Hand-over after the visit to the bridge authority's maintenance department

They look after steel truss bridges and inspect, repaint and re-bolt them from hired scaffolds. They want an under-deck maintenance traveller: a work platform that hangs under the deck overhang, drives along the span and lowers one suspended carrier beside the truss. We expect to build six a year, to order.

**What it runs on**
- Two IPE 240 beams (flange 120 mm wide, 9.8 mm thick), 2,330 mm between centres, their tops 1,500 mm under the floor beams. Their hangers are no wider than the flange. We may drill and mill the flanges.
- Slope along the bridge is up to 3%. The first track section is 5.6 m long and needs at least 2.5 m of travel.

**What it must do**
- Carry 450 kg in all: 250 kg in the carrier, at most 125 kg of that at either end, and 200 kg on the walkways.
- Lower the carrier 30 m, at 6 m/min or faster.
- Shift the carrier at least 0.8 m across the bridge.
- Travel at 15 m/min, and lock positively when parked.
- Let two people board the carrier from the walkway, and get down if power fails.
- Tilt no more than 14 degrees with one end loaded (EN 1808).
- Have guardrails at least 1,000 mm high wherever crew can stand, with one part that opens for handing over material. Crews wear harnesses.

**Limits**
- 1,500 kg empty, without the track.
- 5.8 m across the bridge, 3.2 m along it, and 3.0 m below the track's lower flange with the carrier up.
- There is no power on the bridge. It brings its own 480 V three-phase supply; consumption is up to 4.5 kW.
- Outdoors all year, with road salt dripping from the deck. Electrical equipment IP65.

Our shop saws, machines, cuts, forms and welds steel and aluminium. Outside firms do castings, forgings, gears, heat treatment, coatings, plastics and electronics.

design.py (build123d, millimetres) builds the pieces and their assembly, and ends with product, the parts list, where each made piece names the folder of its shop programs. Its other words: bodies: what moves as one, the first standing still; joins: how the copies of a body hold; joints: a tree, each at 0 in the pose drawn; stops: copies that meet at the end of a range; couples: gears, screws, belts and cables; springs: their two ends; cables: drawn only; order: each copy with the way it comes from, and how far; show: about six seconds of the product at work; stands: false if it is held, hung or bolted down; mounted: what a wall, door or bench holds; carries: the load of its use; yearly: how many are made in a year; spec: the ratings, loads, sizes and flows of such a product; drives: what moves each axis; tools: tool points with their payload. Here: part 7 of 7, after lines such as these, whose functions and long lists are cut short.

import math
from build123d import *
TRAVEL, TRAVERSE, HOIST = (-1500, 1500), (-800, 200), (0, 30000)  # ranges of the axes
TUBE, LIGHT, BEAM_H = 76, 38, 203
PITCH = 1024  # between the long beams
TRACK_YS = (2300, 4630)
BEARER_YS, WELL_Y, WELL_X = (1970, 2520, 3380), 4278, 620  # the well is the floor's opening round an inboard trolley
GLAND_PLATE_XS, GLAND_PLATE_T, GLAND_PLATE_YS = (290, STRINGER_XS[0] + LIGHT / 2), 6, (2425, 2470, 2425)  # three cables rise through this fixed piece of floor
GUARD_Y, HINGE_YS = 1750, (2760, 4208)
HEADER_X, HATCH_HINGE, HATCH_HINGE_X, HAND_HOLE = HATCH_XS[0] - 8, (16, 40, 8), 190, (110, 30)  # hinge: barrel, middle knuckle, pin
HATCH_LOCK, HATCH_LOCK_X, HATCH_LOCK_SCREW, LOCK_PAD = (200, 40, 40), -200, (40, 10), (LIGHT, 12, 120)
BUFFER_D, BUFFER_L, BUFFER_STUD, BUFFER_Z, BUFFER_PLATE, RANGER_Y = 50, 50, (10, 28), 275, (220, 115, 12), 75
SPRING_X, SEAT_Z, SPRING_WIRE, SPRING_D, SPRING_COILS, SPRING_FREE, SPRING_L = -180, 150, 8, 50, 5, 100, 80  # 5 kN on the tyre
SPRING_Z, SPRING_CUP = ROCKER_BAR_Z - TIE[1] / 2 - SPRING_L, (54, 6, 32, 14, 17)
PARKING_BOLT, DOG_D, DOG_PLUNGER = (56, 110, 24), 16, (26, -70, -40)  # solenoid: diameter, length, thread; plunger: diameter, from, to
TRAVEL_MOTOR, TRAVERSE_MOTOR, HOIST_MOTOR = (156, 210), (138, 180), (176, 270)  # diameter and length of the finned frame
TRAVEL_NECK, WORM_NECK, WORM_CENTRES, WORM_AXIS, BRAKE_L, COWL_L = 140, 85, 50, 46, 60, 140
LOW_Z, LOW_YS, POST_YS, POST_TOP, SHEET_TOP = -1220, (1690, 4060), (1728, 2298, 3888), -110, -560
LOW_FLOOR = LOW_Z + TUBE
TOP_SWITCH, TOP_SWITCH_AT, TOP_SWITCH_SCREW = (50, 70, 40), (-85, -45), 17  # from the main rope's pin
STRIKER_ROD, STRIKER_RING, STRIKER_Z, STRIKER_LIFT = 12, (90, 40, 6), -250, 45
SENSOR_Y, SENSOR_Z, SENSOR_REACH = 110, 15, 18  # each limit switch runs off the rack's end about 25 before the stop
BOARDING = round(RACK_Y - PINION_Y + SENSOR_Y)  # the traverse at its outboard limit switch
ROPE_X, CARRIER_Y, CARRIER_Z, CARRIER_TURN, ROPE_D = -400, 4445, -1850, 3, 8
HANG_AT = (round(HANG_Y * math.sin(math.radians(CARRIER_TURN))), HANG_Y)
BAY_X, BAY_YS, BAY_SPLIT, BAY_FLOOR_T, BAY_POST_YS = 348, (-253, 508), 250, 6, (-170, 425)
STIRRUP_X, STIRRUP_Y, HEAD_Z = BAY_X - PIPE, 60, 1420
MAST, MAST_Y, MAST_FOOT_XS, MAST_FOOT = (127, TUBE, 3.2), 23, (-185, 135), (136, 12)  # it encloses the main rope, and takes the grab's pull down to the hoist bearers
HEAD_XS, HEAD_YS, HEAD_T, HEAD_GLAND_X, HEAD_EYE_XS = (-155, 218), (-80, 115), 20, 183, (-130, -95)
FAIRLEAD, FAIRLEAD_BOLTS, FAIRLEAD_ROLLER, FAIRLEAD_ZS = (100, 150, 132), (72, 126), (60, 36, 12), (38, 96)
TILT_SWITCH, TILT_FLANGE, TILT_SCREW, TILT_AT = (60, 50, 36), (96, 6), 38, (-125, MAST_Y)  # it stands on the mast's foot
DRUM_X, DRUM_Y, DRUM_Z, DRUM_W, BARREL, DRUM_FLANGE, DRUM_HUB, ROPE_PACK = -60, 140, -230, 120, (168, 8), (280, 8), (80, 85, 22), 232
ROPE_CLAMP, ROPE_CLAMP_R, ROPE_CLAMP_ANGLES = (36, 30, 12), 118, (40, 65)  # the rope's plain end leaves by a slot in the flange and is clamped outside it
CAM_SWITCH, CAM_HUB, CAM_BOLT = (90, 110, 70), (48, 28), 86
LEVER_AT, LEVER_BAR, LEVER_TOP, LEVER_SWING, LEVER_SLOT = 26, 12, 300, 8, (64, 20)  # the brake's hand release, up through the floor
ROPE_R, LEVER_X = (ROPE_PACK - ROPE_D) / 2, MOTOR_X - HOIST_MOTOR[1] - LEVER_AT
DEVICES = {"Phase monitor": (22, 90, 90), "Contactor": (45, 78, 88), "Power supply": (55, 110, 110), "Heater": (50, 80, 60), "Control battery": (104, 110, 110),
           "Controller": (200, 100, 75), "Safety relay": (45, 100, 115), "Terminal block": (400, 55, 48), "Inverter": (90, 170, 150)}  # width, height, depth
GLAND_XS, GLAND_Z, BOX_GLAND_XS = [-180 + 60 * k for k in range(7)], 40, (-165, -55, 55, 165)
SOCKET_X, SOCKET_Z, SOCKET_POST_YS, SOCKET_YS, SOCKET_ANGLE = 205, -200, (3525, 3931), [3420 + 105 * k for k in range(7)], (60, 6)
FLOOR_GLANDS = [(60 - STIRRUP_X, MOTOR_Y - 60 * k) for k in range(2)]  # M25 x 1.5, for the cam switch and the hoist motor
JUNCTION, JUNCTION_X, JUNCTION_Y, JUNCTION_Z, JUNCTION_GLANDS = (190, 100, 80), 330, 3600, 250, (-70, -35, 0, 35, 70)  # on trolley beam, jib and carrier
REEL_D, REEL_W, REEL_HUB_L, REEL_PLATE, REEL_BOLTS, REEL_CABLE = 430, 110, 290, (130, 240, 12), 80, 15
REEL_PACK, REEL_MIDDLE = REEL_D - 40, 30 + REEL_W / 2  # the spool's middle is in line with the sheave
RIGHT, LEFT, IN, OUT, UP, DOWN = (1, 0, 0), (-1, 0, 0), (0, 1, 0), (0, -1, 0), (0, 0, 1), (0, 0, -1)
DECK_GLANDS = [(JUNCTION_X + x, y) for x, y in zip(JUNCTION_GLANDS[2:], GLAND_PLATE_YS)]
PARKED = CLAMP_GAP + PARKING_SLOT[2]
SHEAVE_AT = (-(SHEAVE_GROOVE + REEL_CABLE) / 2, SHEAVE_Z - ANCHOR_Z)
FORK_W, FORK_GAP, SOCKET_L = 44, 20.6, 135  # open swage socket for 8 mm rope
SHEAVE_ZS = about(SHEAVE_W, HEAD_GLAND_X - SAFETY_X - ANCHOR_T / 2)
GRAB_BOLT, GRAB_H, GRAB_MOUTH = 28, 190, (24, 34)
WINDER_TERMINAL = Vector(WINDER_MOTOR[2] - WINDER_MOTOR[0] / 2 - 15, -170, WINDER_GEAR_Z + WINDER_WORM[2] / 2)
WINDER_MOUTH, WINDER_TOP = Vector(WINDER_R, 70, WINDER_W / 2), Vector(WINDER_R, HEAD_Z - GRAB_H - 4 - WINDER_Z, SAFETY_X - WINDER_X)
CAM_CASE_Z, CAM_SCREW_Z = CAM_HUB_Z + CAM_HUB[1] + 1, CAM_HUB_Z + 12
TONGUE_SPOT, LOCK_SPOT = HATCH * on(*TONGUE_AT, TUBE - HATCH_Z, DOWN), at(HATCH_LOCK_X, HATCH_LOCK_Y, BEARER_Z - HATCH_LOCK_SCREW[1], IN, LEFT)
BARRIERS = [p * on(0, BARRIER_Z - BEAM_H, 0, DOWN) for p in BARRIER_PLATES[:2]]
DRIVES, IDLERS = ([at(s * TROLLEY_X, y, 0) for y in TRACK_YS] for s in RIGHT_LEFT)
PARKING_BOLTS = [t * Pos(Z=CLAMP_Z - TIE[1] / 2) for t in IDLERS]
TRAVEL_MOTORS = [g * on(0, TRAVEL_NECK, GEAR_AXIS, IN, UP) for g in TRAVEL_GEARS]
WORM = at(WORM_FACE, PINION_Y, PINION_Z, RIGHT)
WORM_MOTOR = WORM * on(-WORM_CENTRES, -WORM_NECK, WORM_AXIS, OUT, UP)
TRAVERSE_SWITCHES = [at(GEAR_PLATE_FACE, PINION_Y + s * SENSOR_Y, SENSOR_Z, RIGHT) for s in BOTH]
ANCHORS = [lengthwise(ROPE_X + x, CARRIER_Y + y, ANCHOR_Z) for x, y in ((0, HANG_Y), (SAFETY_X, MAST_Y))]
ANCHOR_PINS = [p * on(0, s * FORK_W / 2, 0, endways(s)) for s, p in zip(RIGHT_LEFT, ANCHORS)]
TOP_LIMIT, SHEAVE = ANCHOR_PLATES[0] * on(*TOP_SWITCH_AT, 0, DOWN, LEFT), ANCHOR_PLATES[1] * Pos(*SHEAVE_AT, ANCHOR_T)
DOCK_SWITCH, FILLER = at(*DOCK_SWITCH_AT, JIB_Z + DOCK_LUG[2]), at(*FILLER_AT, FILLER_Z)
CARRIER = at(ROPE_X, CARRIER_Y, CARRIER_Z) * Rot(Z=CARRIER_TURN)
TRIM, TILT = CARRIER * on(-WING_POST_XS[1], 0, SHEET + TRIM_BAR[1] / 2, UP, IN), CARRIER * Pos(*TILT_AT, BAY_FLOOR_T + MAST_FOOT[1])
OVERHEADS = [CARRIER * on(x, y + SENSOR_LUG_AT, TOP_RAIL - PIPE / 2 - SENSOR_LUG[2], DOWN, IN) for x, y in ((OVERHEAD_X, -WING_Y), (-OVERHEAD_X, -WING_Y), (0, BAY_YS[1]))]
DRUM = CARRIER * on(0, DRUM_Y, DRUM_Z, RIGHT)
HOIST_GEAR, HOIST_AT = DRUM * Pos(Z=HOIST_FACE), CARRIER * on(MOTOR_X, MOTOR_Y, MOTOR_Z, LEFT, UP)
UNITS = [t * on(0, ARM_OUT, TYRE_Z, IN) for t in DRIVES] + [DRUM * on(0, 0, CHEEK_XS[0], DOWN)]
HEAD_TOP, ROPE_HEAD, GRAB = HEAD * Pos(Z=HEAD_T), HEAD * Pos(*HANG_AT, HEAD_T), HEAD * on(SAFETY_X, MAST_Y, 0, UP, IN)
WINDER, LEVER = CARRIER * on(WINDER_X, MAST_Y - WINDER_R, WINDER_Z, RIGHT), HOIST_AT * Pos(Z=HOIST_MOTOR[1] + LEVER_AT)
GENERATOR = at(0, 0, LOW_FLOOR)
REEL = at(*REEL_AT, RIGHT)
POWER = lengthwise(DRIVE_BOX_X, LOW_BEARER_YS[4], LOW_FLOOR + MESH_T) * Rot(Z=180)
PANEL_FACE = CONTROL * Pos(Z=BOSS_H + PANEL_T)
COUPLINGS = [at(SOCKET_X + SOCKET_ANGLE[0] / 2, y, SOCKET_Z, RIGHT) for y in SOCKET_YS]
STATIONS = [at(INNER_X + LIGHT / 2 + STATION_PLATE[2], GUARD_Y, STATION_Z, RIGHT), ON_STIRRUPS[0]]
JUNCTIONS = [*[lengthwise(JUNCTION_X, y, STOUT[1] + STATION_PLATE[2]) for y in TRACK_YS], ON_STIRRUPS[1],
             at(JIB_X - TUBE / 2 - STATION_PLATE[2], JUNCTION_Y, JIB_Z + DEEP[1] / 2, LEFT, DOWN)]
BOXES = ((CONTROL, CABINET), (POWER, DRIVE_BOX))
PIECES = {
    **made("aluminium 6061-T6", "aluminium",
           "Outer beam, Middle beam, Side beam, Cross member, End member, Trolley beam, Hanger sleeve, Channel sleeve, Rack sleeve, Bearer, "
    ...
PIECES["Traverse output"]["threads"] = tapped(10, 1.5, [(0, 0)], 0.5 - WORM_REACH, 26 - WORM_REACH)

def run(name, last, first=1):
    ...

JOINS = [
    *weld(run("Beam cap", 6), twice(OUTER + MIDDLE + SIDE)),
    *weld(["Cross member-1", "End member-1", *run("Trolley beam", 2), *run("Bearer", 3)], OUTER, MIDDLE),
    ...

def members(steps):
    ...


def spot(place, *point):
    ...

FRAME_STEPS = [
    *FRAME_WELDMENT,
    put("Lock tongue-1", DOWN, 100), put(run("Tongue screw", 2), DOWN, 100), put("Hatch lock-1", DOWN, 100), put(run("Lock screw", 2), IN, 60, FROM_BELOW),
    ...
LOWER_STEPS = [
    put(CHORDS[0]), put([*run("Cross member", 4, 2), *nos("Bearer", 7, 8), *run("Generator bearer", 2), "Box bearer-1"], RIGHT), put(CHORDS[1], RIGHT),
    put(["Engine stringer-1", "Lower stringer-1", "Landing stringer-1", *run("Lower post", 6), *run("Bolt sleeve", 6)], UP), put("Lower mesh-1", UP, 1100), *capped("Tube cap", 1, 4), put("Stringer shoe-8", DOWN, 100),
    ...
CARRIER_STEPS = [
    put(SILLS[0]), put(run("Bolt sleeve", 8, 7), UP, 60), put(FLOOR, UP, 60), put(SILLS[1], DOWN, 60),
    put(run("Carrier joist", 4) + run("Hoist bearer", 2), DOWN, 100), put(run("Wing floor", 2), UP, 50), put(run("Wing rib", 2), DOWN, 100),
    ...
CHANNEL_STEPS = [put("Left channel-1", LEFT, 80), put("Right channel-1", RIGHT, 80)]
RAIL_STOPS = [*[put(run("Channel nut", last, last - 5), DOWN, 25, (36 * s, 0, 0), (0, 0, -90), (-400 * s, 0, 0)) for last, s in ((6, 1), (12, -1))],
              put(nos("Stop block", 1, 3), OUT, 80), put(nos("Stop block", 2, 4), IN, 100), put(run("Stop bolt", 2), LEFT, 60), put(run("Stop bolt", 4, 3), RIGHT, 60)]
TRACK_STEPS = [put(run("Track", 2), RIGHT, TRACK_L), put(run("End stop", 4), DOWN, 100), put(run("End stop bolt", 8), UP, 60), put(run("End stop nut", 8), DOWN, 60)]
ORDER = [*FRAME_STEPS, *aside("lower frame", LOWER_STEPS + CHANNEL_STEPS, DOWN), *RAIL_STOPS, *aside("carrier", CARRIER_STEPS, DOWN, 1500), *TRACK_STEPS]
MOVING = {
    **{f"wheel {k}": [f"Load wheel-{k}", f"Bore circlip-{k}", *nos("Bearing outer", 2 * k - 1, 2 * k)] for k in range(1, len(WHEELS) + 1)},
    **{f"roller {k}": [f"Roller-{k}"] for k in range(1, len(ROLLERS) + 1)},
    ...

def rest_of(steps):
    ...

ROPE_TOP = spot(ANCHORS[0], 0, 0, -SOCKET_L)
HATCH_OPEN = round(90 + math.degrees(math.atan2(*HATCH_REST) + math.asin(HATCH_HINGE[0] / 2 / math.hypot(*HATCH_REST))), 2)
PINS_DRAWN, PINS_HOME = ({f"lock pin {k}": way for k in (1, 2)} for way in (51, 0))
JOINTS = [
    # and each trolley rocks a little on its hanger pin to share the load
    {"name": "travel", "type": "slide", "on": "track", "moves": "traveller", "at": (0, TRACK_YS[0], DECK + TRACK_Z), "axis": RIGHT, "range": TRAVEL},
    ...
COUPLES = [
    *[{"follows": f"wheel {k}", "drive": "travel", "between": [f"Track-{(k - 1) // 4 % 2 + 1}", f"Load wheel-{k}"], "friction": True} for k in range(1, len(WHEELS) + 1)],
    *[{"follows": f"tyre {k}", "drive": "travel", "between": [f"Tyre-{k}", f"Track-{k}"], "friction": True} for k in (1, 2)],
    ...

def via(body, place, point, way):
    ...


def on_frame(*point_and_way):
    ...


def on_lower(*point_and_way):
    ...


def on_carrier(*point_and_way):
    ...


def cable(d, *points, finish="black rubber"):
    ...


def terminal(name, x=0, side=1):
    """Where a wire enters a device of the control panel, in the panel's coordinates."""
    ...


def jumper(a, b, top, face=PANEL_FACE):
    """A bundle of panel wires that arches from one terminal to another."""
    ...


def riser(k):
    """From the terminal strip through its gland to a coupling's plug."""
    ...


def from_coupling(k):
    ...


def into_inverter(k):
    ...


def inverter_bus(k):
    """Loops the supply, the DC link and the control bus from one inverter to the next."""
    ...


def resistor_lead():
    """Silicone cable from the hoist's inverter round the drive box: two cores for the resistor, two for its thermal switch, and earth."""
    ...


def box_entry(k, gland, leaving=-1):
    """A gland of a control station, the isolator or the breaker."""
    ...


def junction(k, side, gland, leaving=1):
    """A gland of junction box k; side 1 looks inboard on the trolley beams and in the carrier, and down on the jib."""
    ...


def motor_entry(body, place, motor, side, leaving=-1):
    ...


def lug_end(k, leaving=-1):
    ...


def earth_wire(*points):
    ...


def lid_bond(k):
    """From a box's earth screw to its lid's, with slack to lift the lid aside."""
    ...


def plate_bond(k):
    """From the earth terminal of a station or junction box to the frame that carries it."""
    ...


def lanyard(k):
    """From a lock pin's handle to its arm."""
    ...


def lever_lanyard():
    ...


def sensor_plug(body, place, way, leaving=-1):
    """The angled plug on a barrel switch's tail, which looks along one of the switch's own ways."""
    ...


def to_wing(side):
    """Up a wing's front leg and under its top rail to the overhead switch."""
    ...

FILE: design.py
def rope_tail():
    """The main rope's end, from the drum's first turn through the flange and under both clamps."""
    face, r = DRUM_X - DRUM_FLANGE[1], ROPE_CLAMP_R - 10
    angles = [math.radians(a) for a in (*ROPE_CLAMP_ANGLES, ROPE_CLAMP_ANGLES[1] + 20)]
    return cable(ROPE_D, via("hoist drum", DRUM, (BARREL[0] / 2 + 10, -10, DRUM_X), (0, 1, -0.5)),
                 *[via("hoist drum", DRUM, (r * math.cos(a), r * math.sin(a), face - ROPE_D / 2), (-math.sin(a), math.cos(a), 0)) for a in angles], finish="steel")


def through_floor(k):
    """From the carrier's junction box down through a gland in the floor."""
    return junction(2, -1, 4 - k), on_carrier(*FLOOR_GLANDS[k], 45, DOWN), on_carrier(*FLOOR_GLANDS[k], -30, DOWN)


def below_coupling(k):
    """From a coupling down between the cable reel and the cabinet."""
    return from_coupling(k), on_lower(70, SOCKET_YS[k], -310, (-0.6, 0, -1)), on_lower(-75, SOCKET_YS[k] + 20, -580, (-0.3, 0, -1))


def trolley_leads(k):
    y, rocker, motor = TRACK_YS[k], f"rocker {k + 1}", TRAVEL_MOTORS[k]
    tail = PITCH + TUBE / 2 - BUFFER_PLATE[2] - 40
    return [cable(14, junction(k, -1, 4), on_frame(560, y - 240, 300, (1, -0.4, 1)), motor_entry(rocker, motor, TRAVEL_MOTOR, -1)),
            cable(7, junction(k, -1, 3), on_frame(520, y - 180, 450, (1, 0, 2)),
                  via(rocker, motor, (0, -TRAVEL_MOTOR[0] / 2, TRAVEL_MOTOR[1] + BRAKE_L + 18), IN)),
            cable(6, junction(k, -1, 2), on_frame(560, y - 310, 110, RIGHT), on_frame(860, y - 310, 130, (1, 0, 0.3)), on_frame(950, y - 220, 215, (0.2, 1, 0.3)),
                  on_frame(984, y - 105, BUFFER_Z, IN), on_frame(tail, y - RANGER_Y, BUFFER_Z, RIGHT)),
            cable(6, junction(k, 1, 0), on_frame(170, y + 125, 200, LEFT), on_frame(0, y + 120, 212, LEFT), on_frame(-560, y + 70, 108, LEFT), on_frame(-690, y + 70, 108, LEFT),
                  on_frame(-765, y + 40, 140, (-1, -1, 0.3)), via("traveller", PARKING_BOLTS[k], (0, 0, -PARKING_BOLT[1] - 14), UP)),
            cable(6, junction(k, 1, 1), on_frame(190, y + 170, 200, LEFT), on_frame(60, y + 170, 212, LEFT), on_frame(-60, y + 170, 212, LEFT), on_frame(-820, y + 170, 150, LEFT),
                  on_frame(-tail + 35, y + 110, BUFFER_Z, OUT), on_frame(-tail, y + RANGER_Y, BUFFER_Z, LEFT))]


def through_deck(gland, way):
    """A gland in the fixed floor under the outer junction box."""
    x, y = DECK_GLANDS[gland - 2]
    return [on_frame(x, y, TUBE + GLAND_PLATE_T + z, (0, 0, way)) for z in (-12, 30)[::way]]


def trailing(d, k, gland, drop):
    """The loop that lets the lower frame traverse; it hangs from a gland in the floor at the outer track."""
    y, (x, foot) = SOCKET_YS[k], DECK_GLANDS[gland - 2]
    return cable(d, from_coupling(k), on_lower(90, y + 40, -290 - drop / 2, (0, 0.5, -1)), on_lower(250, 4125, -420 - drop, (1, 0.2, -0.3)),
                 on_lower(620, 4130, -450 - drop, RIGHT), on_frame(775, 3130, -180 - 2 * drop, (-0.35, -0.85, 0.4)), on_frame(650, 2750, -40 - drop, (-0.1, -1, 0.2)),
                 on_frame(620, 2560, -15 - drop, (-0.3, -1, 0.2)), on_frame(x + 75, foot, -drop, LEFT), *through_deck(gland, 1), junction(0, 1, gland, -1))


STRIP = "Terminal block"
PANEL_WIRES = [((STRIP, -100, -1), ("Contactor-1", -10), 115), (("Contactor-1", 10, -1), ("Contactor-2", -10, -1), 115), (("Contactor-2", 10), (STRIP, 0, -1), 115),
               ((STRIP, -170, -1), ("Phase monitor",), 115), ((STRIP, 150, -1), ("Power supply",), 125), (("Power supply", 15, -1), ("Heater",), 150),
               (("Power supply", -15), ("Control battery", 30), 135), (("Control battery", 30, -1), ("Safety relay", 15), 165), ((STRIP, 80, -1), ("Safety relay", 5), 150), (("Phase monitor", 0, -1), ("Safety relay", 0, -1), 180),
               (("Safety relay", -15), ("Contactor-1", -10, -1), 160), (("Safety relay", -5), ("Contactor-2", 10, -1), 140), (("Safety relay", -15, -1), ("Controller", 85, -1), 140),
               (("Controller", -28, -1), ("controller 1",), 100), (("Controller", 60, -1), ("controller 2",), 100), (("Controller", -87, -1), ("supply",), 90),
               (("Controller", -25), (STRIP, -135, -1), 140), (("switches 1",), (STRIP, -55, -1), 170), (("switches 2",), (STRIP, 40, -1), 184)]

# Rails: 480 V three-phase, 7.2 A, from the generator through isolator, earth-leakage breaker, supply coupling and two contactors in series;
#   24 V, 10 A, from the power supply through the control battery, which the key of either station wakes, so that its button can start the generator.
# Travel motors, 1.6 A each, and their brakes: inverters 2 and 3, by the return and travel couplings, the thick trailing cable and the junction boxes.
# Encoders, four travel switches (creep and stop each way), light barriers, parking bolts (1 A each), hatch lock and the walkway's station: the walkway coupling and the thin trailing cable.
# Traverse motor, 1 A, and its brake: inverter 1.
# Hoist motor, 3 A, its brake, and beside them the winder's motor, 0.5 A: inverter 4, by the reel and the carrier's junction box.
# The four inverters share one DC link, so that the chopper of inverter 4 and the braking resistor brake every drive.
# Traverse limits, top switch, dock switch, load pin and the generator's start and stop: the jib's junction box and the jib coupling.
# The reel's 18 rings: three phases, earth, two for the brake; by the reel coupling, 24 V, 0 V, two stop channels, two for the final cam and the tilt switch in series,
#   two for the overhead and slack switches, dead-man, bypass key, and a CAN pair for the other cams and buttons.
# Cams, from the bottom: final stop, stop at 30 m, slow, riders' stop, near the dock. The dock switch alone slows and stops the carrier at the dock, 28 under the top switch.
# At the riders' stop, 1,900 under the dock, they have 2,200 of headroom under the lower frame at any turn and tilt.
# Above it the hoist goes at 20 mm/s, with key and dead-man button both held; 250 N more on the load pin stops it, and so does anything within 1,200 over a top rail.
# Above the last cam, where the probe enters its socket, the 250 N count from the last press of the dead-man button, so that a tilted carrier can be inched upright.
# The overhead switches are muted for the last 550 only, when the dock switch sees the head plate and the probe holds the carrier square.
# The load pin also stops lifting at 125% of the rated load, and lowering when the rope goes slack; the winder's switch stops lifting when the safety rope does.
# Either station works the hoist; the walkway's key takes it over, to bring up a rider. Travel and traverse only creep unless the carrier is docked.
# The hatch lock is released only with the carrier docked, the traverse at its outboard limit and both contactors open; they close again when it is shut and locked.
# A broken light beam takes the torque off both travel inverters until it is reset at the walkway's station, which overlooks the track.
# To park, the bolts are let go at a slot and the traveller creeps until both report home; it travels only when both report drawn.
# Safety relay, two channels: both emergency stops, hatch lock, top switch, final cam, tilt switch and phase monitor. It drops both contactors, and every brake sets by its springs.
# The tilt switch, fed from the carrier's junction box, opens at 10 degrees any way, and closes again when the load is moved toward the mast.
# Held against its spring, the bypass key of either station bridges the final cam and the tilt switch alone, and lets the hoist creep upward only.
# Earth: a core in every power cable from the alternator's star point, and a screw of its own on each box, lid and frame.
# The ties that hold fixed runs to the frames every 400 aren't drawn
CABLES = [
    cable(ROPE_D, ["lower frame", ROPE_TOP, DOWN], *[via("carrier", ROPE_HEAD, (0, 0, z), DOWN) for z in (FAIRLEAD[2], 0)], on_carrier(0, DRUM_Y - ROPE_R, DRUM_Z, DOWN), finish="steel"),
    cable(ROPE_D, via("lower frame", ANCHORS[1], (0, 0, -SOCKET_L), DOWN), *[via("carrier", GRAB, (0, 0, z), DOWN) for z in (GRAB_MOUTH[1], -GRAB_H)],
          via("winder", WINDER, WINDER_MOUTH, WINDER_MOUTH - WINDER_TOP), finish="steel"),
    rope_tail(), lanyard(0), lanyard(1), lever_lanyard(),
    *[jumper(terminal(*a), terminal(*b), top) for a, b, top in PANEL_WIRES],
    *[riser(k) for k in range(len(COUPLINGS))],
    cable(14, *below_coupling(0), on_lower(-152, 3880, LOW_FLOOR + 10, DOWN), on_lower(-240, 3880, LOW_Z + 10, LEFT), on_lower(-790, 3925, LOW_Z + 10, LEFT),
          on_lower(-872, 3925, LOW_FLOOR + 10, UP), box_entry(7, 1)),
    cable(14, box_entry(7, 2, 1), box_entry(6, 0)),
    cable(14, box_entry(6, 1, 1), on_lower(-960, 3969, -590, DOWN), on_lower(-917, 3857.5, LOW_FLOOR + 10, DOWN), on_lower(-930, 3770, LOW_Z + 20, OUT), on_lower(-972, 3600, LOW_Z + 22, OUT),
          on_lower(-972, 2925, LOW_Z + 22, OUT), on_lower(-930, 2850, LOW_FLOOR + 50, (0.5, 0, 1)), on_lower(-780, 2850, LOW_FLOOR + 110, RIGHT),
          on_lower(-500, 2850, LOW_FLOOR + 110, RIGHT), on_lower(-400, 2750, LOW_FLOOR + 110, OUT), on_lower(-400, 2290, LOW_FLOOR + 130, OUT),
          on_lower(-480, 2190, LOW_FLOOR + 170, LEFT)),
    *[cable(14, *below_coupling(k), *into_inverter(3 - k)) for k in (1, 2)],
    cable(14, motor_entry("lower frame", WORM_MOTOR, TRAVERSE_MOTOR, 1, 1), on_lower(-620, 3560, -600, (1, 0, -1.5)), on_lower(-400, 3595, -980, DOWN), *into_inverter(0)),
    cable(14, via("lower frame", REEL, (-30, 0, REEL_HUB_L), UP), on_lower(55, 3300, -280, (0, -1, -0.6)), on_lower(-40, 3200, -450, (-1, -0.3, -1.2)),
          on_lower(-230, 3240, -880, (-0.5, 0.1, -1)), *into_inverter(3)),
    *[inverter_bus(k) for k in range(len(BOX_GLAND_XS) - 1)],
    resistor_lead(),
    cable(12, from_coupling(3), on_lower(-100, 3700, -250, LEFT), on_lower(-360, 3670, -250, LEFT), junction(3, 1, 4, -1)),
    *[cable(6, junction(3, -1, gland), on_lower(-520, JUNCTION_Y + JUNCTION_GLANDS[gland], SENSOR_Z, LEFT), via("lower frame", p, (0, 0, 40), DOWN))
      for gland, p in zip((1, 2), TRAVERSE_SWITCHES)],
    cable(7, junction(3, -1, 3), on_lower(-455, 3700, 10, IN), on_lower(-450, 3950, -110, IN), via("lower frame", TOP_LIMIT, (TOP_SWITCH[0] / 2 + 16, -20, TOP_SWITCH[2] / 2), LEFT)),
    cable(6, junction(3, -1, 4), on_lower(-425, 3720, 5, IN), on_lower(-430, 3950, -60, IN), on_lower(-505, 4390, -70, IN), via("lower frame", ANCHOR_PINS[0], (0, 0, 40), DOWN)),
    cable(7, junction(3, 1, 0), on_lower(-445, 3430, -260, OUT), on_lower(-480, 2950, -560, (-0.3, -0.6, -1)), via("lower frame", GENERATOR, (-600, 2730, 200), OUT)),
    cable(14, from_coupling(4), on_lower(95, 3765, -180, OUT), on_lower(85, 3520, -170, OUT), via("lower frame", REEL, (30, 0, REEL_HUB_L), DOWN)),
    cable(REEL_CABLE, via("reel", REEL, (0, (REEL_PACK + REEL_CABLE) / 2, REEL_MIDDLE), RIGHT), via("lower frame", REEL, (200, (REEL_PACK + REEL_CABLE) / 2, REEL_MIDDLE), RIGHT),
          *[via("lower frame", SHEAVE, (-x * SHEAVE_AT[0], -y * SHEAVE_AT[0], sum(SHEAVE_ZS) / 2), (y, -x, 0)) for x, y in ((0, 1), (0.5 ** 0.5, 0.5 ** 0.5), (1, 0))],
          *[on_carrier(HEAD_GLAND_X, MAST_Y, HEAD_Z + z, DOWN) for z in (HEAD_T + 10 * REEL_CABLE, -100)], on_carrier(HEAD_GLAND_X, -30, 1255, (0, -1, -0.2)),
          on_carrier(120, -80, 1245, LEFT), on_carrier(-150, -70, 1245, LEFT), on_carrier(-290, -65, 1090, DOWN), on_carrier(-270, -125, 420, DOWN), junction(2, -1, 0, -1)),
    cable(10, box_entry(1, 0, 1), on_carrier(-230, -95, 520, DOWN), on_carrier(-225, -105, 340, DOWN), junction(2, -1, 1, -1)),
    cable(10, *through_floor(0), on_carrier(-262, -40, -170, (0, 1, -1)), via("carrier", UNITS[2], (-CAM_SWITCH[0] / 2 - 18, 0, CAM_CASE_Z + CAM_SWITCH[2] / 2), RIGHT)),
    cable(12, *through_floor(1), on_carrier(-170, -195, -110, RIGHT), on_carrier(-40, -205, -150, (1, 0, -0.5)), motor_entry("carrier", HOIST_AT, HOIST_MOTOR, -1)),
    cable(9, junction(2, -1, 2), on_carrier(-235, -200, 215, (0.6, -0.6, -0.6)), on_carrier(-120, -235, 170, RIGHT), on_carrier(150, -215, 230, (1, 0.2, 0.6)), via("carrier", WINDER, WINDER_TERMINAL, IN)),
    cable(5, junction(2, 1, 0), on_carrier(-322, 330, 420, (0, 1, 1)), on_carrier(-325, 420, 620, UP), on_carrier(-320, 435, 950, UP), on_carrier(-220, 508, 1030, RIGHT),
          sensor_plug("carrier", OVERHEADS[2], OUT), finish="grey rubber"),
    cable(5, junction(2, 1, 1), on_carrier(-325, 140, 320, LEFT), on_carrier(-398, 40, 400, (0, -1, 0.4)), *to_wing(-1), finish="grey rubber"),
    cable(5, junction(2, 1, 2), on_carrier(-320, 150, 285, LEFT), on_carrier(-380, 40, 350, (0, -1, 0.4)), on_carrier(-372, -200, 495, (0.2, -1, 0.3)),
          on_carrier(-280, -253, 518, RIGHT), on_carrier(300, -253, 518, RIGHT), *to_wing(1), finish="grey rubber"),
    cable(6, junction(2, 1, 4), on_carrier(-252, 135, 120, DOWN), on_carrier(-245, 75, 40, (0.3, -1, 0)),
          via("carrier", TILT, (-TILT_SWITCH[0] / 2 - 18, 0, TILT_SWITCH[2] / 2), RIGHT), finish="grey rubber"),
    cable(6, junction(3, 1, 3), on_lower(-485, 3650, -215, (-1, 0.3, 0)), on_lower(-530, 3760, -150, IN), on_lower(-478, 4260, -90, IN), via("lower frame", DOCK_SWITCH, (0, 0, 40), DOWN)),
    cable(6, junction(0, -1, 1), on_frame(320, 2190, 130, (1, 0, -1)), on_frame(400, 2190, 112, RIGHT), on_frame(915, 2190, 125, RIGHT), on_frame(968, 2125, 175, (0, -1, 0.9)),
          on_frame(1010, 2040, 222, (1, -1, 0)), on_frame(1050, 1965, 230, (0, -1, 0.5)), sensor_plug("traveller", BARRIERS[0], IN)),
    cable(6, sensor_plug("traveller", BARRIERS[0], LEFT, 1), on_frame(1030, 2040, 270, (-0.5, 1, -0.8)), on_frame(981, 2200, 210, IN), on_frame(981, 2450, 210, IN),
          on_frame(1050, 2630, 230, (0, 1, 0.5)), sensor_plug("traveller", BARRIERS[1], IN)),
    cable(7, via("traveller", LOCK_SPOT, (HATCH_LOCK[0] / 2 + 18, -HATCH_LOCK_SCREW[1], HATCH_LOCK[2] / 2), RIGHT), on_frame(-680, 3630, 32, LEFT), on_frame(HEADER_X, 3710, 32, IN),
          on_frame(HEADER_X, 4300, 32, IN), on_frame(-690, 4380, 95, (1, 0.3, 0.6)), on_frame(-60, 4440, 212, RIGHT), on_frame(60, 4440, 212, RIGHT), junction(1, -1, 0, -1)),
    trailing(16, 6, 4, 0), trailing(14, 5, 3, 16),
    cable(16, junction(0, 1, 2), *through_deck(2, -1), on_frame(JUNCTION_X, 2495, 5, IN), on_frame(620, 2800, 20, (0.2, 1, 0)), on_frame(730, BEARER_YS[2], 20, IN),
          on_frame(690, WELL_Y, 20, IN), on_frame(660, 4550, -12, IN), on_frame(650, 4700, -12, IN), on_frame(560, 4800, 80, (-1, 0.2, 0.9)),
          on_frame(400, 4790, 160, (-1, -0.4, 0.1)), junction(1, 1, 2, -1)),
    *trolley_leads(0), *trolley_leads(1),
    cable(10, junction(0, -1, 0), on_frame(70, 1900, 160, OUT), on_frame(60, GUARD_Y, 400, UP), box_entry(0, 0)),
    earth_wire(via("lower frame", PANEL_FACE, terminal("Terminal block", 190, -1), UP), via("lower frame", PANEL_FACE, (240, 60, 60), OUT),
               via("lower frame", PANEL_FACE, (225, -130, 40), (-0.6, -1, 0)), via("lower frame", PANEL_FACE, (145, -195, 20), OUT), lug_end(1)),
    earth_wire(via("lower frame", POWER, (BOX_GLAND_XS[3] + 30, -DEVICES["Inverter"][1] / 2, GLAND_Z), OUT), lug_end(3)),
    earth_wire(motor_entry("lower frame", WORM_MOTOR, TRAVERSE_MOTOR, -1, 1), via("lower frame", WORM, (110, -215, 50), DOWN), lug_end(5)),
    *[lid_bond(k) for k in range(len(BOXES))], *[plate_bond(k) for k in range(len(STATIONS + JUNCTIONS))],
]

product = {
    "name": "Under-deck bridge maintenance traveller",
    "yearly": 6,
    "pieces": PIECES,

    "bodies": {"track": members(TRACK_STEPS), "traveller": rest_of(FRAME_STEPS + CHANNEL_STEPS + RAIL_STOPS), "lower frame": rest_of(LOWER_STEPS),
               "carrier": rest_of(CARRIER_STEPS), **MOVING},
    "joins": JOINS,
    "joints": JOINTS,
    "couples": COUPLES,
    "stops": [{"joint": "travel", "at": TRAVEL[1], "between": ["Buffer-1", "End stop-1"]}, {"joint": "travel", "at": TRAVEL[0], "between": ["Buffer-2", "End stop-2"]},
              {"joint": "traverse", "at": TRAVERSE[0], "between": ["Roller-1", "Stop block-1"]}, {"joint": "traverse", "at": TRAVERSE[1], "between": ["Roller-2", "Stop block-2"]},
              {"joint": "folding rail", "at": 0, "between": ["Loop arm-1", "Hinge stop-1"]}, {"joint": "folding rail", "at": 90, "between": ["Loop arm-1", "Hinge stop-2"]},
              {"joint": "hatch", "at": 0, "between": ["Hatch-1", "Hatch ledge-1"]}, {"joint": "hatch", "at": HATCH_OPEN, "between": ["Hatch-1", "Long rail-1"]},
              *[{"joint": "striker", "at": lift, "between": ["Striker-1", "Top switch-1"]} for lift in (0, STRIKER_LIFT)],
              *[{"joint": "brake lever", "at": swing, "between": ["Brake lever-1", "Hoist cowl-1"]} for swing in (0, LEVER_SWING)],
              *[{"joint": f"parking dog {k}", "at": lift, "between": [f"Parking dog-{k}", f"{name}-{k}"]} for k in (1, 2) for lift, name in ((0, "Parking bolt"), (PARKED, "Track"))]],
    "springs": [{"copy": f"Tyre spring-{k}", "from": ["traveller", spot(t, SPRING_X, 0, SPRING_Z)], "to": [f"rocker {k}", spot(t, SPRING_X, 0, SPRING_Z + SPRING_L)]}
                for k, t in enumerate(DRIVES, 1)],
    # The travel's rating is that of both gearmotors together, held by the inverters to what the tyres pass; one of the two is named
    "drives": [{"joint": "travel", "by": ["Travel stator-1", "Travel rotor-1"], "rated": 2100, "peak": 3200, "speed": 305, "brake": True},
               {"joint": "traverse", "by": ["Traverse stator-1", "Traverse rotor-1"], "rated": 1500, "peak": 2100, "speed": 88, "brake": True},
               {"joint": "hoist drum", "by": ["Hoist stator-1", "Hoist rotor-1"], "rated": 720, "peak": 1000, "speed": 80, "brake": True},
               *[{"joint": f"parking dog {k}", "by": [f"Parking bolt-{k}", f"Parking dog-{k}"], "rated": 30, "peak": 60, "speed": 60} for k in (1, 2)]],
    "tools": [{"on": "Centre floor-1", "at": spot(CARRIER, *HANG_AT, BAY_FLOOR_T), "payload_kg": 250}],
    "cables": CABLES,
    "order": ORDER,
    "show": [{"move": PINS_DRAWN, "seconds": 0.2}, {"move": {"folding rail": 90}, "seconds": 0.6}, {"move": PINS_HOME, "seconds": 0.2},
             {"move": {"traverse": BOARDING}, "seconds": 0.8}, {"move": {"hatch": HATCH_OPEN}, "seconds": 0.6}, {"move": {"hatch": 0}, "seconds": 0.5},
             {"move": {"traverse": 0, "travel": 1000}, "seconds": 1.1}, {"move": {"hoist drum": 1200}, "seconds": 1.1}, {"move": {"hoist drum": 0}, "seconds": 0.9},
             {"move": {"travel": 0}, "seconds": 0.8}],
    # 250 kg in the carrier, of it 125 at most in a wing, and 200 kg on the walkways
    "carries": [{"on": ["Centre floor-1", *run("Wing floor", 2)], "newtons": 2450}, {"on": ["Long mesh-1", "Cage mesh-1"], "newtons": 1960}],
    "stands": False,
    "mounted": run("Track", 2),
    # Estimates: 1,100 kg for the traveller and 370 kg for the track that is drawn; all motors drawing at once; the heater's surface
    "spec": {"grams": 1470000, "volts": 480, "watts": 4500, "ip": 65, "hot": {"Heater-1": 85}},
}
